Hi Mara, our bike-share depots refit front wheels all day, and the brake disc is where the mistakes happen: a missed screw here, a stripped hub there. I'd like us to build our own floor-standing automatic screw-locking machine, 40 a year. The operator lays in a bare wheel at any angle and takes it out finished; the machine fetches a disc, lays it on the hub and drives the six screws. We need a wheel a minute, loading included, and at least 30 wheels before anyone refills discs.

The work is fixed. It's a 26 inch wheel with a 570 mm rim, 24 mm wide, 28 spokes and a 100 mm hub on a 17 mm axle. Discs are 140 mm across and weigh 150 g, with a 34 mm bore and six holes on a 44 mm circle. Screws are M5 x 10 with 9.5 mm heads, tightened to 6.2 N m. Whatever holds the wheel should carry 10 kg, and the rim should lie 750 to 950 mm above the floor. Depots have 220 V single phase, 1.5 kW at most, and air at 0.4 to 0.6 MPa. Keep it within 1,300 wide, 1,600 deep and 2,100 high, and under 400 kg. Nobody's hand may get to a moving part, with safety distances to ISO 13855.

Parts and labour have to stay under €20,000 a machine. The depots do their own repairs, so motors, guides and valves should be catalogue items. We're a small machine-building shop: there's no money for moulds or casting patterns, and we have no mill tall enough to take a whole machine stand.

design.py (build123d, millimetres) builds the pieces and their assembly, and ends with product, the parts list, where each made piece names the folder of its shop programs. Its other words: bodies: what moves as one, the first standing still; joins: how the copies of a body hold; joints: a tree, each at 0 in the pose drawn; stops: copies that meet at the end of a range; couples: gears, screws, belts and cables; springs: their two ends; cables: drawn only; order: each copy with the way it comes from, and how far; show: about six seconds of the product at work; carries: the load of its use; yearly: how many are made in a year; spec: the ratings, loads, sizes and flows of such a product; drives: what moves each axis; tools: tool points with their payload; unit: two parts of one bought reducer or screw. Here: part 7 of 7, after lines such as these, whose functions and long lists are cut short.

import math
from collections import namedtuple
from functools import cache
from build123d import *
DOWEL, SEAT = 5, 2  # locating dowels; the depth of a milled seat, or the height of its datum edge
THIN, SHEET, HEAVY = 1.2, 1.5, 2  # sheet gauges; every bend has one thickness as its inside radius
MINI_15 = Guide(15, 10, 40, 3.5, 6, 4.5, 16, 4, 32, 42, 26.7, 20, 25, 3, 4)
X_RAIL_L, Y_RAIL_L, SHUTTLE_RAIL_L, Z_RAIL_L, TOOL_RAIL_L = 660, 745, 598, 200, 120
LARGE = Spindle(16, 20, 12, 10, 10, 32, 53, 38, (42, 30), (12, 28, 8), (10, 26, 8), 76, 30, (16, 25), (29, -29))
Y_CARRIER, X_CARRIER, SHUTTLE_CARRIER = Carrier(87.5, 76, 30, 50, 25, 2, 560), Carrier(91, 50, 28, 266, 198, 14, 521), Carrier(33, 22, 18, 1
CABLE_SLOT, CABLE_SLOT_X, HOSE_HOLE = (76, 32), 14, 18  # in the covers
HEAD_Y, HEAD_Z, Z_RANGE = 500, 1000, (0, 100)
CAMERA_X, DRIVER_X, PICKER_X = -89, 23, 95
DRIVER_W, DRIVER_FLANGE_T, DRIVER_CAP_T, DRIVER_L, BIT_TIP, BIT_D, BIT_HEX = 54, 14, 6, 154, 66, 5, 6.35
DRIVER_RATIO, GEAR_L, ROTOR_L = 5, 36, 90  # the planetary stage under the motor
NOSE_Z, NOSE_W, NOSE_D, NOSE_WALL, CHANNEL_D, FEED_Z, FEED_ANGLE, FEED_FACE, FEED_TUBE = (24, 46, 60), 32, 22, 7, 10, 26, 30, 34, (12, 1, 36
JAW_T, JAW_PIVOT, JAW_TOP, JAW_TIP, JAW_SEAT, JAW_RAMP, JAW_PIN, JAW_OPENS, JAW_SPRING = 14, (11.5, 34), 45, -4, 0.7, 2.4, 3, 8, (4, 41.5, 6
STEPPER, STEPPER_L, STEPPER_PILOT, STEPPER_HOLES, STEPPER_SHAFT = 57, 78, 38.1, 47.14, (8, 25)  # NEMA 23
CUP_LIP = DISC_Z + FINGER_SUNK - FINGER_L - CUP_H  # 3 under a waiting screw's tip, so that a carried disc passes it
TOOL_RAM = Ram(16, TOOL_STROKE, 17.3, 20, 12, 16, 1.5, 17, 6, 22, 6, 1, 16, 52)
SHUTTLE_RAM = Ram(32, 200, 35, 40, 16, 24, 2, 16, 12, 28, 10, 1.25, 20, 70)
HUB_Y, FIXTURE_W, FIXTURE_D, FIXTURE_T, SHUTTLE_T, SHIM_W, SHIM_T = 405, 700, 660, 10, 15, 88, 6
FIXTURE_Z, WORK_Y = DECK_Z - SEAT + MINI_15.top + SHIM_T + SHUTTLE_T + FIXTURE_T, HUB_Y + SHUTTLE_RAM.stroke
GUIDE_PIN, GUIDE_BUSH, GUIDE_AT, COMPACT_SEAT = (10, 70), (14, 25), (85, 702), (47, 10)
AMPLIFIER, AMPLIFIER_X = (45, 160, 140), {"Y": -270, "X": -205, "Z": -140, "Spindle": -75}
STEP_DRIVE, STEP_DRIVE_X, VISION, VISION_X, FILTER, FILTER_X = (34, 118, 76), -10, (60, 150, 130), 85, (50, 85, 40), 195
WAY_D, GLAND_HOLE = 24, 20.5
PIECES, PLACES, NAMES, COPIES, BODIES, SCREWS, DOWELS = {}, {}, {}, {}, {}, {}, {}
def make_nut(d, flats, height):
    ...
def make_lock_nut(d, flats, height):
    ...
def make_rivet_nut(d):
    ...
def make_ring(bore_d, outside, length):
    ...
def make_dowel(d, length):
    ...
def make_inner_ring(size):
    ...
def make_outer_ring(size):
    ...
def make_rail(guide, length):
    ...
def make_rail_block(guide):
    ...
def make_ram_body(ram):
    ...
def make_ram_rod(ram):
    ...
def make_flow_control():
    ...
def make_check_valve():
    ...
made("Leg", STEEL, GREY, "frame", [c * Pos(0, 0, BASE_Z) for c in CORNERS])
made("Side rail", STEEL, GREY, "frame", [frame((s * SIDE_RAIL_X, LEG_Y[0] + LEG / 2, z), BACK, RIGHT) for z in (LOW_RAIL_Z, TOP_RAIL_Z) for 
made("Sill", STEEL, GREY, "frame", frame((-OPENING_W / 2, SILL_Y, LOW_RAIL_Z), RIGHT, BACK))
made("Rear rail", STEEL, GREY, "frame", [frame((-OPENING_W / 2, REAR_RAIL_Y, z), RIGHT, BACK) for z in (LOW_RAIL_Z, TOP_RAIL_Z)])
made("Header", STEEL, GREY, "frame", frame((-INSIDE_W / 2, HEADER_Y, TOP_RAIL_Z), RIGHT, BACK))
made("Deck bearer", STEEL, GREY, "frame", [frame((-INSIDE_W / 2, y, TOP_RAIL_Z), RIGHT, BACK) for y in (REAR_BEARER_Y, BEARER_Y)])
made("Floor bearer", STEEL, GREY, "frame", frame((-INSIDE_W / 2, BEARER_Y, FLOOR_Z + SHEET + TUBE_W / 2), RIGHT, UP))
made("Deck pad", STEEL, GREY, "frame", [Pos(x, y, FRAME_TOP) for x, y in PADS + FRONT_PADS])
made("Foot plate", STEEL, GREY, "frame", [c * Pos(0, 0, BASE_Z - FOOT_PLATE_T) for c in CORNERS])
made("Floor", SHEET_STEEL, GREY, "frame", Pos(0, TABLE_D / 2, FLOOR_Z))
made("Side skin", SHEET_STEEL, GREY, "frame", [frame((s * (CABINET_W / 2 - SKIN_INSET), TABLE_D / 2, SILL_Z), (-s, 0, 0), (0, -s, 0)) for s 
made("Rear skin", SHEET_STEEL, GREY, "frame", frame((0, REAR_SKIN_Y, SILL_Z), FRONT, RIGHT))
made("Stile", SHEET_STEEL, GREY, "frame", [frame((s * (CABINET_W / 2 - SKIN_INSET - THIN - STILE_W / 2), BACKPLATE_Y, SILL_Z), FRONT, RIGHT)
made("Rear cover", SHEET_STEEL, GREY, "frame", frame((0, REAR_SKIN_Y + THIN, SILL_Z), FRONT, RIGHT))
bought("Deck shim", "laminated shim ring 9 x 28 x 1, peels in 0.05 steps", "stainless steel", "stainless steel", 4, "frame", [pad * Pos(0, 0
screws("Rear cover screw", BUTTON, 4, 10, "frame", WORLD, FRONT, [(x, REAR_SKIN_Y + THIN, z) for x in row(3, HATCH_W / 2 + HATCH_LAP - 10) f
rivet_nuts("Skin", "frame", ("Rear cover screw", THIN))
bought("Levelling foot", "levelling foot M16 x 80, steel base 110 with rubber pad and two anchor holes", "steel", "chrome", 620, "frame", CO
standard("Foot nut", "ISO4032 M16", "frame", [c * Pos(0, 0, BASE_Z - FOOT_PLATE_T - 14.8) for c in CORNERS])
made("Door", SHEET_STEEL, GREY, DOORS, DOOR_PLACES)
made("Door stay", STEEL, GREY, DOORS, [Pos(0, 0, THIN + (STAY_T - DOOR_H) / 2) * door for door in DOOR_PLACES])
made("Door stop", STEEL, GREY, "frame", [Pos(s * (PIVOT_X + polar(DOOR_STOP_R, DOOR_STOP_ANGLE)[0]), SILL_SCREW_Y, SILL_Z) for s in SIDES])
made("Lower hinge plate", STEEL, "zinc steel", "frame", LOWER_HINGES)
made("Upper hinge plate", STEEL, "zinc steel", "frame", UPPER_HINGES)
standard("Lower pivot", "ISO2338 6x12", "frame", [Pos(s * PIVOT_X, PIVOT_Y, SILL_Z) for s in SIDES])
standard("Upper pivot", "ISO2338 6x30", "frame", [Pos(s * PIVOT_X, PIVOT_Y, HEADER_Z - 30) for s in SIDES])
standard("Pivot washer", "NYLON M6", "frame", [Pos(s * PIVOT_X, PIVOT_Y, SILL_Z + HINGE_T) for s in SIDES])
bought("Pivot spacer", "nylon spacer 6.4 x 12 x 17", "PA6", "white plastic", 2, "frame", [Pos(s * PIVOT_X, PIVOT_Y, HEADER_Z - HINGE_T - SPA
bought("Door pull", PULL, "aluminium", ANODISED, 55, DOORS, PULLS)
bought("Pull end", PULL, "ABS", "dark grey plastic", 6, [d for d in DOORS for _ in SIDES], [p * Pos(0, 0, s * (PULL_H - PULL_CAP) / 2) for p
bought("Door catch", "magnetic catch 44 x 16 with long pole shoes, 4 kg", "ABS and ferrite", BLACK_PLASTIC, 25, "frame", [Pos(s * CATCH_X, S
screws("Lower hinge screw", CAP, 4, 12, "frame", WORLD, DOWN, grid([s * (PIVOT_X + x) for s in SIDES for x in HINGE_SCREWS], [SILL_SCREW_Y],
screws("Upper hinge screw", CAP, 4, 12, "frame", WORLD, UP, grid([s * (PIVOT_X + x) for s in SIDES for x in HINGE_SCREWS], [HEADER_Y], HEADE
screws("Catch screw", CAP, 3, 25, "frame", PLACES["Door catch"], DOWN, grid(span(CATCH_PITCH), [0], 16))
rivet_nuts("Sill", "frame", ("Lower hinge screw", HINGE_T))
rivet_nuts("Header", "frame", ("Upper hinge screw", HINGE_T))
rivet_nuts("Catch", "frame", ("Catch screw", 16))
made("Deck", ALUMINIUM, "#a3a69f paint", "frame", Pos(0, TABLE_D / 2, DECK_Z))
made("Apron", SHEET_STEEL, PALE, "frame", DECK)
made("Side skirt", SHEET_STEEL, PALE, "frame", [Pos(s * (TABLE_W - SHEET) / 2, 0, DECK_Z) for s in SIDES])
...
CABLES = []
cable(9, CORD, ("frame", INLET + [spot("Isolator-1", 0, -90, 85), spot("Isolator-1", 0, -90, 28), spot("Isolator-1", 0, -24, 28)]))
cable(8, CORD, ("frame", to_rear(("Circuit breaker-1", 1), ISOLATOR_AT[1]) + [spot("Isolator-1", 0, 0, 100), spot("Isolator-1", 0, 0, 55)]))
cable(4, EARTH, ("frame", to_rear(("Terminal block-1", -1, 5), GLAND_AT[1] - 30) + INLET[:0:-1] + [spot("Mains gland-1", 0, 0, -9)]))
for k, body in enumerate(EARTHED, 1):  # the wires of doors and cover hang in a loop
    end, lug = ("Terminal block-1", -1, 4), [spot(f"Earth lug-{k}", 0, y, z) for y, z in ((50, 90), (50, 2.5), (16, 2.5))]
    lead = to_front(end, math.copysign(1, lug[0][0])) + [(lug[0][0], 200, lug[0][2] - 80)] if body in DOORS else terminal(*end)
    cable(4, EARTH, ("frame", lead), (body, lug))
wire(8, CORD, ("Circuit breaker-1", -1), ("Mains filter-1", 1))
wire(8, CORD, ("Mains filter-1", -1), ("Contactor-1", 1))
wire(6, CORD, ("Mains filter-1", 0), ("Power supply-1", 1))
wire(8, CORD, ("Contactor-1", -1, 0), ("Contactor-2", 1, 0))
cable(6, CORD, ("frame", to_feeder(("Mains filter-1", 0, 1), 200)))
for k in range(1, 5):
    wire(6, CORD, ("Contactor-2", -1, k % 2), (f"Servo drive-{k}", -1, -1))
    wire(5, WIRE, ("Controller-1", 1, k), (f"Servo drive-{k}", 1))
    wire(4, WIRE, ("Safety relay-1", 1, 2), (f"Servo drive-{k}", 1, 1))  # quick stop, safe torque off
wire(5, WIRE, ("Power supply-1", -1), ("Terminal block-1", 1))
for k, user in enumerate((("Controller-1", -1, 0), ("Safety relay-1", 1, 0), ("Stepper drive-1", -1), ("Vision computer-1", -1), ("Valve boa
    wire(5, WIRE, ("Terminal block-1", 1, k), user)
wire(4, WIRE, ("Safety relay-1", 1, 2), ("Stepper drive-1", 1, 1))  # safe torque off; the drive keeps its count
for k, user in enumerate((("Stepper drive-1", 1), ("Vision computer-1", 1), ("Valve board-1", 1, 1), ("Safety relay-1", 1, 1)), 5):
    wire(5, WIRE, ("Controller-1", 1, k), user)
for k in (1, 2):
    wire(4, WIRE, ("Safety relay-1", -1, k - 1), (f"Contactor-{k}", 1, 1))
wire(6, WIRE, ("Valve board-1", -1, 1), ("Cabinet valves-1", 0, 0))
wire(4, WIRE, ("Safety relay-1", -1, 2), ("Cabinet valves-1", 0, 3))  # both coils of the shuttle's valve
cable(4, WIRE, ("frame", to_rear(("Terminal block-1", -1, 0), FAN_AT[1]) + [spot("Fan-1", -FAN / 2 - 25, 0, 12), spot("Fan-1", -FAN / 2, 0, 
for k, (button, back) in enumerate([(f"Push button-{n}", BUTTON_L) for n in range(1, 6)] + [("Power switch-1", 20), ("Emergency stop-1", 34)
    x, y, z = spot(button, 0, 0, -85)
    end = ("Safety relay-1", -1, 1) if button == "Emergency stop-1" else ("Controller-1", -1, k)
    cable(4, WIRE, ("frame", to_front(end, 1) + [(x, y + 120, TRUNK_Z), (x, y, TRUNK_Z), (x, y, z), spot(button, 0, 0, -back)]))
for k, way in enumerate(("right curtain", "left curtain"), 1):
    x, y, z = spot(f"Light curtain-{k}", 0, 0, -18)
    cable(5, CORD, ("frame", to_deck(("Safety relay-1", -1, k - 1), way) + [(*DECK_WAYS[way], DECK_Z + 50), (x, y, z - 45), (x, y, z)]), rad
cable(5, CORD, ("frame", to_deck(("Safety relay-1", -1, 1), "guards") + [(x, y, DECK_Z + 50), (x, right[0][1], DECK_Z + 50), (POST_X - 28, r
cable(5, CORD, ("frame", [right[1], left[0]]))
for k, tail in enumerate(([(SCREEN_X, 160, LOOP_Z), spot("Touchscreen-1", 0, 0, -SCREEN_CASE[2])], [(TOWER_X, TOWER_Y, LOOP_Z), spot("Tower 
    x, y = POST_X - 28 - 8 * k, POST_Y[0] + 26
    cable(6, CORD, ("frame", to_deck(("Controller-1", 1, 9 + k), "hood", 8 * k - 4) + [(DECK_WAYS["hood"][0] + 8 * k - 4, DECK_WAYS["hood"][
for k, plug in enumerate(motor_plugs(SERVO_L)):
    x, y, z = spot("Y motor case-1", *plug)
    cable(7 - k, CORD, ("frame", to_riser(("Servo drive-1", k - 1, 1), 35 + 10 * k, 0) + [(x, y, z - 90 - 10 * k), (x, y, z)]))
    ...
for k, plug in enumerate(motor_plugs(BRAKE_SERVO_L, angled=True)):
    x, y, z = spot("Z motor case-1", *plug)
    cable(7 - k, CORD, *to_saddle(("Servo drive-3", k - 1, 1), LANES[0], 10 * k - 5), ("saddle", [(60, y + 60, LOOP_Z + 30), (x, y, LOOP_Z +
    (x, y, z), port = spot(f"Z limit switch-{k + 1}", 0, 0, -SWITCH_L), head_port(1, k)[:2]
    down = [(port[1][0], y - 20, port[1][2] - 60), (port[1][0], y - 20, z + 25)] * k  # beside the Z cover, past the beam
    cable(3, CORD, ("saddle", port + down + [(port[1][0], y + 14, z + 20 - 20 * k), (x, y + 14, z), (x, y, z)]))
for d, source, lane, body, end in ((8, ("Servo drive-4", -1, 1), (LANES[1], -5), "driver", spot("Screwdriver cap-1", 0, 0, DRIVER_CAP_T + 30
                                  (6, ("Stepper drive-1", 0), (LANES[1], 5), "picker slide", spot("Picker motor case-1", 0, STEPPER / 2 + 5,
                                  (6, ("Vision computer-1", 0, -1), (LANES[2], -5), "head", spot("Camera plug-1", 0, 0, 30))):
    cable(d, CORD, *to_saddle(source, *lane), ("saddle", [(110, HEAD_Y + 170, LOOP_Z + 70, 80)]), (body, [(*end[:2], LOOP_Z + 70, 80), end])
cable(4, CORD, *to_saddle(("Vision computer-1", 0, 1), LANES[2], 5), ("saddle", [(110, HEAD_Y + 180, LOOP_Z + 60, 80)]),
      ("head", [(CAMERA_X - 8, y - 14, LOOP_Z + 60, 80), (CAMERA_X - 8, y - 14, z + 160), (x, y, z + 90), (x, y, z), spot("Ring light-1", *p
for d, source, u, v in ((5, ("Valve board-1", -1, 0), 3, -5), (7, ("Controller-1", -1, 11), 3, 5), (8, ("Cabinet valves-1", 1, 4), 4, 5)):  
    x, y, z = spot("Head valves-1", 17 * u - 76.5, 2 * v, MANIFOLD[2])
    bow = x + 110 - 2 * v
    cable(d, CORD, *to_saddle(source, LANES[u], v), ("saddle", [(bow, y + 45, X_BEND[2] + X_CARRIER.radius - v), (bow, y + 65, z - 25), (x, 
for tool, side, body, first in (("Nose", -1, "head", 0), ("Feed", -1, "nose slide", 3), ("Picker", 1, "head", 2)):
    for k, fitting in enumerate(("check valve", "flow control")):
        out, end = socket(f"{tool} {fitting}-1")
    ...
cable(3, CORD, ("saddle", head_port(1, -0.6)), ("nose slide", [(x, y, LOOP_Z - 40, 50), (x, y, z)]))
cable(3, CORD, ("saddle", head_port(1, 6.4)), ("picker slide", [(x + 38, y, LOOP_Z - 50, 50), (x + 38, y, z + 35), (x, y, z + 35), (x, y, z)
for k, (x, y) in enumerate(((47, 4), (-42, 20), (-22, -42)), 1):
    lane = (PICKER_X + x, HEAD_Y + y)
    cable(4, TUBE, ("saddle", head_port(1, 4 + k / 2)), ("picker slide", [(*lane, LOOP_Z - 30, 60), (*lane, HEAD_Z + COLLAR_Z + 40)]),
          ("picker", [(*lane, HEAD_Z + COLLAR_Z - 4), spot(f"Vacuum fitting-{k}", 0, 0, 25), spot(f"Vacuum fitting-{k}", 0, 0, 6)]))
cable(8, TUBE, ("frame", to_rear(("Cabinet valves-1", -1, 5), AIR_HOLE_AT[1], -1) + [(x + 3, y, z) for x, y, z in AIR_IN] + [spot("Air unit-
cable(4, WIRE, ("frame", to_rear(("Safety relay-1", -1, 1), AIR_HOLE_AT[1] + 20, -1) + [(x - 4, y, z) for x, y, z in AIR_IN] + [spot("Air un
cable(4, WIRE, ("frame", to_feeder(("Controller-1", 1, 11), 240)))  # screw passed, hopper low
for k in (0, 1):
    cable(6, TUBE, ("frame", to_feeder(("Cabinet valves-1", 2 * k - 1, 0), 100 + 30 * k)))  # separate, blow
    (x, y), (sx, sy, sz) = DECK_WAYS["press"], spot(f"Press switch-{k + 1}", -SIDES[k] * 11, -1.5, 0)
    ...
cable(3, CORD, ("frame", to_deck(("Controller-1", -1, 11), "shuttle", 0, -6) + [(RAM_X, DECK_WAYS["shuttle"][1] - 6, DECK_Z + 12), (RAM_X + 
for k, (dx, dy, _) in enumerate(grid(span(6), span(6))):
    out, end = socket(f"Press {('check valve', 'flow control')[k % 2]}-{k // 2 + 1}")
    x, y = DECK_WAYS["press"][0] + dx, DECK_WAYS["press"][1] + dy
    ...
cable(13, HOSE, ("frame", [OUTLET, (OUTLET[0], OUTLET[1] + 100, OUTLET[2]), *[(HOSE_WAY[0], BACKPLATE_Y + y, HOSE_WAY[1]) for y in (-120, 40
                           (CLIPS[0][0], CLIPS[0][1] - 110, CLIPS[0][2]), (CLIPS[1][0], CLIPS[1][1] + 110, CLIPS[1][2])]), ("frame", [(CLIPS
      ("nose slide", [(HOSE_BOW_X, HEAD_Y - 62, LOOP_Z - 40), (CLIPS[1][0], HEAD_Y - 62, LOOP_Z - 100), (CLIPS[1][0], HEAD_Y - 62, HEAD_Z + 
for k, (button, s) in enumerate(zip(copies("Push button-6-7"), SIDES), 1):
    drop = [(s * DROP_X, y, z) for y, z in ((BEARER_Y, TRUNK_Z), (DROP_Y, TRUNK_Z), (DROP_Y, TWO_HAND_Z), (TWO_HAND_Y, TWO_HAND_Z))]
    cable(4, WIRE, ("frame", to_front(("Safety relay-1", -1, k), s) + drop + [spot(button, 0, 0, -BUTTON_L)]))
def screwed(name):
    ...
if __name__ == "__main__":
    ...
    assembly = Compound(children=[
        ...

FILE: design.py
        PLACES["Z base"][0] * make_z_base(),  # Z base-1
        PLACES["Z cover"][0] * make_z_cover(),  # Z cover-1
        PLACES["Carrier shelf"][0] * make_carrier_shelf(),  # Carrier shelf-1
        PLACES["Z slider"][0] * make_z_slider(),  # Z slider-1
        PLACES["Z rail"][0] * make_rail(MINI_15, Z_RAIL_L),  # Z rail-1
        *[place * make_rail_block(MINI_15) for place in PLACES["Z block"]],  # Z block
        *screwed("Z rail screw"),  # Z rail screw
        *screwed("Z block screw"),  # Z block screw
        *screwed("Z base screw"),  # Z base screw
        *screwed("Z cover screw"),  # Z cover screw
        *screwed("Shelf screw"),  # Shelf screw
        PLACES["Head plate"][0] * make_head_plate(),  # Head plate-1
        *[place * make_cylinder_bracket() for place in PLACES["Cylinder bracket"]],  # Cylinder bracket
        PLACES["Nose slide"][0] * make_nose_slide(),  # Nose slide-1
        PLACES["Picker slide"][0] * make_picker_slide(),  # Picker slide-1
        PLACES["Nose rail"][0] * make_rail(MINI_15, TOOL_RAIL_L),  # Nose rail-1
        PLACES["Nose block"][0] * make_rail_block(MINI_15),  # Nose block-1
        *screwed("Nose rail screw"),  # Nose rail screw
        *screwed("Nose block screw"),  # Nose block screw
        PLACES["Picker rail"][0] * make_rail(MINI_15, TOOL_RAIL_L),  # Picker rail-1
        PLACES["Picker block"][0] * make_rail_block(MINI_15),  # Picker block-1
        *screwed("Picker rail screw"),  # Picker rail screw
        *screwed("Picker block screw"),  # Picker block screw
        PLACES["Feed rail"][0] * make_rail(MINI_15, TOOL_RAIL_L),  # Feed rail-1
        PLACES["Feed block"][0] * make_rail_block(MINI_15),  # Feed block-1
        *screwed("Feed rail screw"),  # Feed rail screw
        *screwed("Feed block screw"),  # Feed block screw
        PLACES["Nose cylinder"][0] * make_ram_body(TOOL_RAM),  # Nose cylinder-1
        PLACES["Nose rod"][0] * make_ram_rod(TOOL_RAM),  # Nose rod-1
        PLACES["Picker cylinder"][0] * make_ram_body(TOOL_RAM),  # Picker cylinder-1
        PLACES["Picker rod"][0] * make_ram_rod(TOOL_RAM),  # Picker rod-1
        PLACES["Feed cylinder"][0] * make_ram_body(TOOL_RAM),  # Feed cylinder-1
        PLACES["Feed rod"][0] * make_ram_rod(TOOL_RAM),  # Feed rod-1
        *[place * make_floating_joint() for place in PLACES["Floating joint"]],  # Floating joint
        *[place * make_nut(6, 10, 3) for place in PLACES["Rod nut"]],  # Rod nut
        *screwed("Head plate screw"),  # Head plate screw
        *screwed("Cylinder bracket screw"),  # Cylinder bracket screw
        PLACES["Depth sensor"][0] * make_depth_sensor(),  # Depth sensor-1
        *screwed("Depth sensor screw"),  # Depth sensor screw
        PLACES["Feed bracket"][0] * make_feed_bracket(),  # Feed bracket-1
        PLACES["Driver mount"][0] * make_driver_mount(),  # Driver mount-1
        PLACES["Spring post"][0] * make_spring_post(),  # Spring post-1
        PLACES["Feed spring"][0] * make_feed_spring(),  # Feed spring-1
        PLACES["Post nut"][0] * make_lock_nut(5, 8, 4.7),  # Post nut-1
        PLACES["Screwdriver flange"][0] * make_screwdriver_flange(),  # Screwdriver flange-1
        PLACES["Screwdriver body"][0] * make_screwdriver_body(),  # Screwdriver body-1
        PLACES["Screwdriver foot"][0] * make_screwdriver_foot(),  # Screwdriver foot-1
        PLACES["Screwdriver cap"][0] * make_screwdriver_cap(),  # Screwdriver cap-1
        PLACES["Screwdriver spindle"][0] * make_screwdriver_spindle(),  # Screwdriver spindle-1
        PLACES["Screwdriver rotor"][0] * make_screwdriver_rotor(),  # Screwdriver rotor-1
        PLACES["Bit"][0] * make_bit(),  # Bit-1
        *screwed("Feed bracket screw"),  # Feed bracket screw
        *screwed("Driver screw"),  # Driver screw
        PLACES["Nose"][0] * make_nose(),  # Nose-1
        *[place * make_jaw() for place in PLACES["Jaw"]],  # Jaw
        *[place * make_jaw_spring() for place in PLACES["Jaw spring"]],  # Jaw spring
        PLACES["Feed tube"][0] * make_feed_tube(),  # Feed tube-1
        *[place * make_dowel(JAW_PIN, NOSE_D) for place in PLACES["Jaw pin"]],  # Jaw pin
        *screwed("Nose screw"),  # Nose screw
        PLACES["Picker housing"][0] * make_picker_housing(),  # Picker housing-1
        PLACES["Picker motor plate"][0] * make_picker_motor_plate(),  # Picker motor plate-1
        PLACES["Picker shaft"][0] * make_picker_shaft(),  # Picker shaft-1
        PLACES["Picker collar"][0] * make_picker_collar(),  # Picker collar-1
        PLACES["Finger disc"][0] * make_finger_disc(),  # Finger disc-1
        *[place * make_suction_stem() for place in PLACES["Suction stem"]],  # Suction stem
        *[place * make_outer_ring(LARGE.fixed) for place in PLACES["Picker bearing outer ring"]],  # Picker bearing outer ring
        *[place * make_inner_ring(LARGE.fixed) for place in PLACES["Picker bearing inner ring"]],  # Picker bearing inner ring
        PLACES["Picker lock nut"][0] * make_nut(12, 18, 6),  # Picker lock nut-1
        PLACES["Picker coupling"][0] * make_coupling(LARGE.end, STEPPER_SHAFT[0]),  # Picker coupling-1
        PLACES["Picker motor case"][0] * make_picker_motor_case(),  # Picker motor case-1
        PLACES["Picker motor stator"][0] * make_picker_motor_stator(),  # Picker motor stator-1
        PLACES["Picker motor rotor"][0] * make_picker_motor_rotor(),  # Picker motor rotor-1
        *[place * make_suction_cup() for place in PLACES["Suction cup"]],  # Suction cup
        *[place * make_vacuum_fitting() for place in PLACES["Vacuum fitting"]],  # Vacuum fitting
        *screwed("Picker mount screw"),  # Picker mount screw
        *screwed("Picker motor screw"),  # Picker motor screw
        *screwed("Collar screw"),  # Collar screw
        PLACES["Picker home switch"][0] * make_limit_switch(),  # Picker home switch-1
        *screwed("Finger disc screw"),  # Finger disc screw
        PLACES["Camera arm"][0] * make_camera_arm(),  # Camera arm-1
        PLACES["Light arm"][0] * make_light_arm(),  # Light arm-1
        PLACES["Camera"][0] * make_camera(),  # Camera-1
        PLACES["Camera lens"][0] * make_camera_lens(),  # Camera lens-1
        PLACES["Camera plug"][0] * make_camera_plug(),  # Camera plug-1
        PLACES["Ring light"][0] * make_ring_light(),  # Ring light-1
        PLACES["Light diffuser"][0] * make_light_diffuser(),  # Light diffuser-1
        *screwed("Camera screw"),  # Camera screw
        *screwed("Camera arm screw"),  # Camera arm screw
        *screwed("Light screw"),  # Light screw
        PLACES["Shuttle table"][0] * make_shuttle_table(),  # Shuttle table-1
        *[place * make_shuttle_shim() for place in PLACES["Shuttle shim"]],  # Shuttle shim
        *[place * make_rail_stop() for place in PLACES["Rail stop"]],  # Rail stop
        *[place * make_rail_guard() for place in PLACES["Rail guard"]],  # Rail guard
        PLACES["Shuttle lug"][0] * make_shuttle_lug(),  # Shuttle lug-1
        PLACES["Push rod"][0] * make_push_rod(),  # Push rod-1
        PLACES["Cylinder foot"][0] * make_cylinder_foot(),  # Cylinder foot-1
        PLACES["Fixture plate"][0] * make_fixture_plate(),  # Fixture plate-1
        *[place * make_nest_base() for place in PLACES["Nest base"]],  # Nest base
        *[place * make_nest_cap() for place in PLACES["Nest cap"]],  # Nest cap
        *[place * make_locating_block() for place in PLACES["Locating block"]],  # Locating block
        PLACES["Carrier arm"][0] * make_carrier_arm(),  # Carrier arm-1
        *[place * make_dowel(8, 24) for place in PLACES["Fixture pin"]],  # Fixture pin
        *[place * make_rail(MINI_15, SHUTTLE_RAIL_L) for place in PLACES["Shuttle rail"]],  # Shuttle rail
        *[place * make_rail_block(MINI_15) for place in PLACES["Shuttle block"]],  # Shuttle block
        *screwed("Shuttle rail screw"),  # Shuttle rail screw
        *screwed("Shuttle block screw"),  # Shuttle block screw
        PLACES["Shuttle cylinder"][0] * make_ram_body(SHUTTLE_RAM),  # Shuttle cylinder-1
        PLACES["Shuttle rod"][0] * make_ram_rod(SHUTTLE_RAM),  # Shuttle rod-1
        PLACES["Push rod nut"][0] * make_nut(10, 16, 5),  # Push rod nut-1
        PLACES["Shuttle cable carrier"][0] * make_carrier(SHUTTLE_CARRIER, 0),  # Shuttle cable carrier-1
        PLACES["Shuttle carrier run"][0] * make_carrier_run(SHUTTLE_CARRIER),  # Shuttle carrier run-1
        *screwed("Shuttle carrier screw"),  # Shuttle carrier screw
        *screwed("Lug screw"),  # Lug screw
        *screwed("Push rod screw"),  # Push rod screw
        *screwed("Cylinder foot screw"),  # Cylinder foot screw
        *screwed("Fixture screw"),  # Fixture screw
        *screwed("Nest screw"),  # Nest screw
        *screwed("Locating block screw"),  # Locating block screw
        *screwed("Carrier arm screw"),  # Carrier arm screw
        *[place * make_pusher_arm() for place in PLACES["Pusher arm"]],  # Pusher arm
        *[place * make_pusher_pad() for place in PLACES["Pusher pad"]],  # Pusher pad
        *[place * make_pusher_cylinder() for place in PLACES["Pusher cylinder"]],  # Pusher cylinder
        *[place * make_pusher_rods() for place in PLACES["Pusher rods"]],  # Pusher rods
        *screwed("Pusher screw"),  # Pusher screw
        *screwed("Pusher arm screw"),  # Pusher arm screw
        *screwed("Pusher pad screw"),  # Pusher pad screw
        PLACES["Wheel rim"][0] * make_wheel_rim(),  # Wheel rim-1
        PLACES["Wheel spokes"][0] * make_wheel_spokes(),  # Wheel spokes-1
        PLACES["Wheel hub"][0] * make_wheel_hub(),  # Wheel hub-1
        *[place * make_pillar() for place in PLACES["Pillar"]],  # Pillar
        *[place * make_pillar_collar() for place in PLACES["Pillar collar"]],  # Pillar collar
        PLACES["Cross plate"][0] * make_cross_plate(),  # Cross plate-1
        PLACES["Press plate"][0] * make_press_plate(),  # Press plate-1
        PLACES["Guide ring"][0] * make_guide_ring(),  # Guide ring-1
        PLACES["Magazine stand"][0] * make_magazine_stand(),  # Magazine stand-1
        *[place * make_magazine_post() for place in PLACES["Magazine post"]],  # Magazine post
        *[place * make_disc_spindle() for place in PLACES["Disc spindle"]],  # Disc spindle
        *[place * make_dowel(DOWEL, DOWELS["Disc"]) for place in PLACES["Disc dowel"]],  # Disc dowel
        *[place * make_dowel(*GUIDE_PIN) for place in PLACES["Guide pin"]],  # Guide pin
        *[place * make_ring(GUIDE_PIN[0] + 0.06, *GUIDE_BUSH) for place in PLACES["Guide bush"]],  # Guide bush
        *[place * make_press_cylinder() for place in PLACES["Press cylinder"]],  # Press cylinder
        *[place * make_press_rod() for place in PLACES["Press rod"]],  # Press rod
        *[place * make_press_switch() for place in PLACES["Press switch"]],  # Press switch
        *[place * make_press_foot() for place in PLACES["Press foot"]],  # Press foot
        *[place * make_disc_stack() for place in PLACES["Disc stack"]],  # Disc stack
        *screwed("Pillar foot screw"),  # Pillar foot screw
        *screwed("Pillar screw"),  # Pillar screw
        *screwed("Press cylinder screw"),  # Press cylinder screw
        *screwed("Press rod screw"),  # Press rod screw
        *screwed("Guide ring screw"),  # Guide ring screw
        *screwed("Magazine screw"),  # Magazine screw
        *screwed("Disc spindle screw"),  # Disc spindle screw
        PLACES["Backplate"][0] * make_backplate(),  # Backplate-1
        PLACES["Valve board"][0] * make_valve_board(),  # Valve board-1
        PLACES["DIN rail"][0] * make_din_rail(),  # DIN rail-1
        *[place * make_plate_unit(AMPLIFIER) for place in PLACES["Servo drive"]],  # Servo drive
        *screwed("Servo drive screw"),  # Servo drive screw
        PLACES["Stepper drive"][0] * make_plate_unit(STEP_DRIVE),  # Stepper drive-1
        *screwed("Stepper drive screw"),  # Stepper drive screw
        PLACES["Vision computer"][0] * make_plate_unit(VISION),  # Vision computer-1
        *screwed("Vision computer screw"),  # Vision computer screw
        PLACES["Mains filter"][0] * make_plate_unit(FILTER),  # Mains filter-1
        *screwed("Mains filter screw"),  # Mains filter screw
        PLACES["Circuit breaker"][0] * make_din_unit("Circuit breaker"),  # Circuit breaker-1
        *[place * make_din_unit("Contactor") for place in PLACES["Contactor"]],  # Contactor
        PLACES["Safety relay"][0] * make_din_unit("Safety relay"),  # Safety relay-1
        PLACES["Power supply"][0] * make_din_unit("Power supply"),  # Power supply-1
        PLACES["Controller"][0] * make_din_unit("Controller"),  # Controller-1
        PLACES["Terminal block"][0] * make_din_unit("Terminal block"),  # Terminal block-1
        PLACES["Cabinet valves"][0] * make_manifold(),  # Cabinet valves-1
        *screwed("Cabinet valve screw"),  # Cabinet valve screw
        PLACES["Head valves"][0] * make_manifold(),  # Head valves-1
        *screwed("Head valve screw"),  # Head valve screw
        *[place * make_board_standoff() for place in PLACES["Board standoff"]],  # Board standoff
        PLACES["Screw feeder"][0] * make_screw_feeder(),  # Screw feeder-1
        PLACES["Fan"][0] * make_fan(),  # Fan-1
        PLACES["Isolator"][0] * make_isolator(),  # Isolator-1
        PLACES["Isolator handle"][0] * make_isolator_handle(),  # Isolator handle-1
        PLACES["Air grommet"][0] * make_grommet(GLAND_HOLE, GLAND_HOLE, THIN),  # Air grommet-1
        PLACES["Air unit"][0] * make_air_unit(),  # Air unit-1
        PLACES["Mains gland"][0] * make_mains_gland(),  # Mains gland-1
        PLACES["Gland nut"][0] * make_nut(20, 26, 5),  # Gland nut-1
        *[place * make_hose_clip() for place in PLACES["Hose clip"]],  # Hose clip
        *[place * make_deck_grommet() for place in PLACES["Deck grommet"]],  # Deck grommet
        *[place * make_grommet(*CABLE_SLOT, HEAVY) for place in PLACES["Backplate grommet"]],  # Backplate grommet
        PLACES["Feeder hose grommet"][0] * make_grommet(HOSE_HOLE, HOSE_HOLE, HEAVY),  # Feeder hose grommet-1
        *[place * make_ring(5.3, 10, 1) for place in PLACES["Earth lock washer"]],  # Earth lock washer
        *[place * make_earth_lug() for place in PLACES["Earth lug"]],  # Earth lug
        *[place * make_nut(5, 8, 4.7) for place in PLACES["Earth nut"]],  # Earth nut
        *screwed("Earth screw"),  # Earth screw
        *screwed("Deck earth screw"),  # Deck earth screw
        *screwed("DIN rail screw"),  # DIN rail screw
        *screwed("Board screw"),  # Board screw
        *screwed("Feeder screw"),  # Feeder screw
        *screwed("Hose clip screw"),  # Hose clip screw
        *[place * make_lock_nut(4, 7, 3.2) for place in PLACES["Hose clip nut"]],  # Hose clip nut
        *[place * make_nut(3, 5.5, 2.4) for place in PLACES["Standoff nut"]],  # Standoff nut
        *screwed("Fan screw"),  # Fan screw
        *screwed("Isolator screw"),  # Isolator screw
        *screwed("Air unit screw"),  # Air unit screw
        *[place * make_rivet_nut(4) for place in COPIES["Rivet nut M4"]],  # Rivet nut M4
        *[place * make_rivet_nut(3) for place in COPIES["Rivet nut M3"]],  # Rivet nut M3
        *[place * make_hammer_nut() for place in COPIES["Hammer nut"]],  # Hammer nut
        *[place * make_dowel(DOWEL, DOWELS["X"]) for place in COPIES["Dowel"]],  # Dowel
        *[place * make_flow_control() for place in COPIES["Flow control"]],  # Flow control
        *[place * make_check_valve() for place in COPIES["Check valve"]],  # Check valve
        *[place * make_limit_switch() for place in COPIES["Limit switch"]],  # Limit switch
        *[place * make_nut(8, 13, 4) for place in COPIES["Switch nut"]],  # Switch nut
        *screwed("Retainer screw"),  # Retainer screw
        *screwed("Coupling screw"),  # Coupling screw
        *screwed("Servo screw"),  # Servo screw
        *screwed("Ball nut screw"),  # Ball nut screw
        *screwed("Anchor screw"),  # Anchor screw
        *screwed("Skirt screw"),  # Skirt screw
        *screwed("Bar screw"),  # Bar screw
        *screwed("Hinge screw"),  # Hinge screw
        *screwed("Button screw M5"),  # Button screw M5
        *screwed("Slide screw"),  # Slide screw
        *screwed("Backplate screw"),  # Backplate screw
        *screwed("Rail stop screw"),  # Rail stop screw
    ])

product = {
    "name": "Gantry screw-driving robot for bicycle brake discs",
    "yearly": 40,
    "pieces": PIECES,
    "bodies": BODIES,
    "joins": JOINS,
    "joints": JOINTS,
    "stops": STOPS,
    "couples": [{"follows": f"{a} screw", "drive": a, "ratio": hand * 360 / size.lead, "between": [f"{a} ball screw-1", f"{a} ball nut-1"], "unit": True} for a, _, size, *_, hand in SCREW_AXES]
    + [{"follows": "driver rotor", "drive": "spindle", "ratio": DRIVER_RATIO, "between": ["Screwdriver rotor-1", "Screwdriver spindle-1"], "unit": True}],
    "springs": SPRINGS,
    "drives": DRIVES,
    "tools": [{"on": "Bit-1", "at": [DRIVER_X, HEAD_Y, HEAD_Z + BIT_TIP], "payload_kg": 0.01}, {"on": "Finger disc-1", "at": [PICKER_X, HEAD_Y, HEAD_Z + CUP_LIP], "payload_kg": 0.15},
              {"on": "Fixture plate-1", "at": [0, HUB_Y, FIXTURE_Z], "payload_kg": 10}],
    # 220 V, 10 A: gland, isolator, breaker, filter; then the screw feeder, the 24 V supply, and through both contactors the four servo drives (2.8 A, 10 A peak each).
    # 24 V, 10 A from the DIN rail supply: controller, safety relay, stepper drive (3 A), vision computer, valve board, touchscreen, tower light, curtain and fan.
    # Y, X and Z motors: servo drives 1 to 3, each by a power and an encoder cable; Z's brake by its drive's brake output, in the power cable.
    # Screwdriver motor and encoder: servo drive 4, by one cable for both.
    # Picker motor and encoder: stepper drive. Camera and ring light: vision computer. Valves: valve board, 0.1 A a channel; the shuttle's: safety relay.
    # The panel's five buttons, limit and reed switches: controller inputs. The head's twelve (two Z limits, six reeds, depth, picker home, vacuum, one spare) meet on its manifold's terminal,
    # and go on with 24 V and 0 V in a cable of their own.
    # Light curtain and guard switches: safety relay, which brakes the drives at peak torque, takes their torque off after 50 ms and centres the shuttle's valve. Air and vacuum stay on.
    # Curtain 8 ms, relay 10 ms, drive 5 ms and braking from 1 m/s 32 ms make 55 ms, for which ISO 13855 asks 110 mm with 14 mm beams; the head stays 114 behind them.
    # Emergency stop: the same, and then both contactors drop and the dump valve vents the air; check valves keep the tools and the press up, and the vacuum in the cups.
    # Two-hand control, ISO 13851: Push button-6 and -7, in the apron's two ends, each with its NO and NC contact on the safety relay.
    # The shuttle runs only while both are held, pressed within 0.5 s of each other; letting go of either centres its valve. No button on the panel moves it.
    # Earth: gland to the terminal block, and from there to studs on backplate, frame, deck, rear cover and both doors; each motor by its power cable.
    # Air, 0.4 to 0.6 MPa: air unit to the gallery of the cabinet's manifold (shuttle, press, pushers, feeder), and on to the head's (nose, bit, picker, ejector).
    "cables": CABLES,
    "order": ORDER,
    "show": SHOW,
    "carries": [{"on": ["Fixture plate-1"], "newtons": 100}],
    "spec": {"grams": 300000, "volts": 220, "watts": 1500,
             # The air that blows a screw through the feed tube into the jaws leaves by their slot.
             "flows": [{"of": "air", "bar": 0.5, "in": list((NOSE_AT * Pos(FEED_MOUTH)).position), "out": list((NOSE_AT * Pos(0, 0, JAW_TIP + 1)).position), "bore": round(CHANNEL_D - 2 * JAW_RAMP - 1, 1)}]},
}
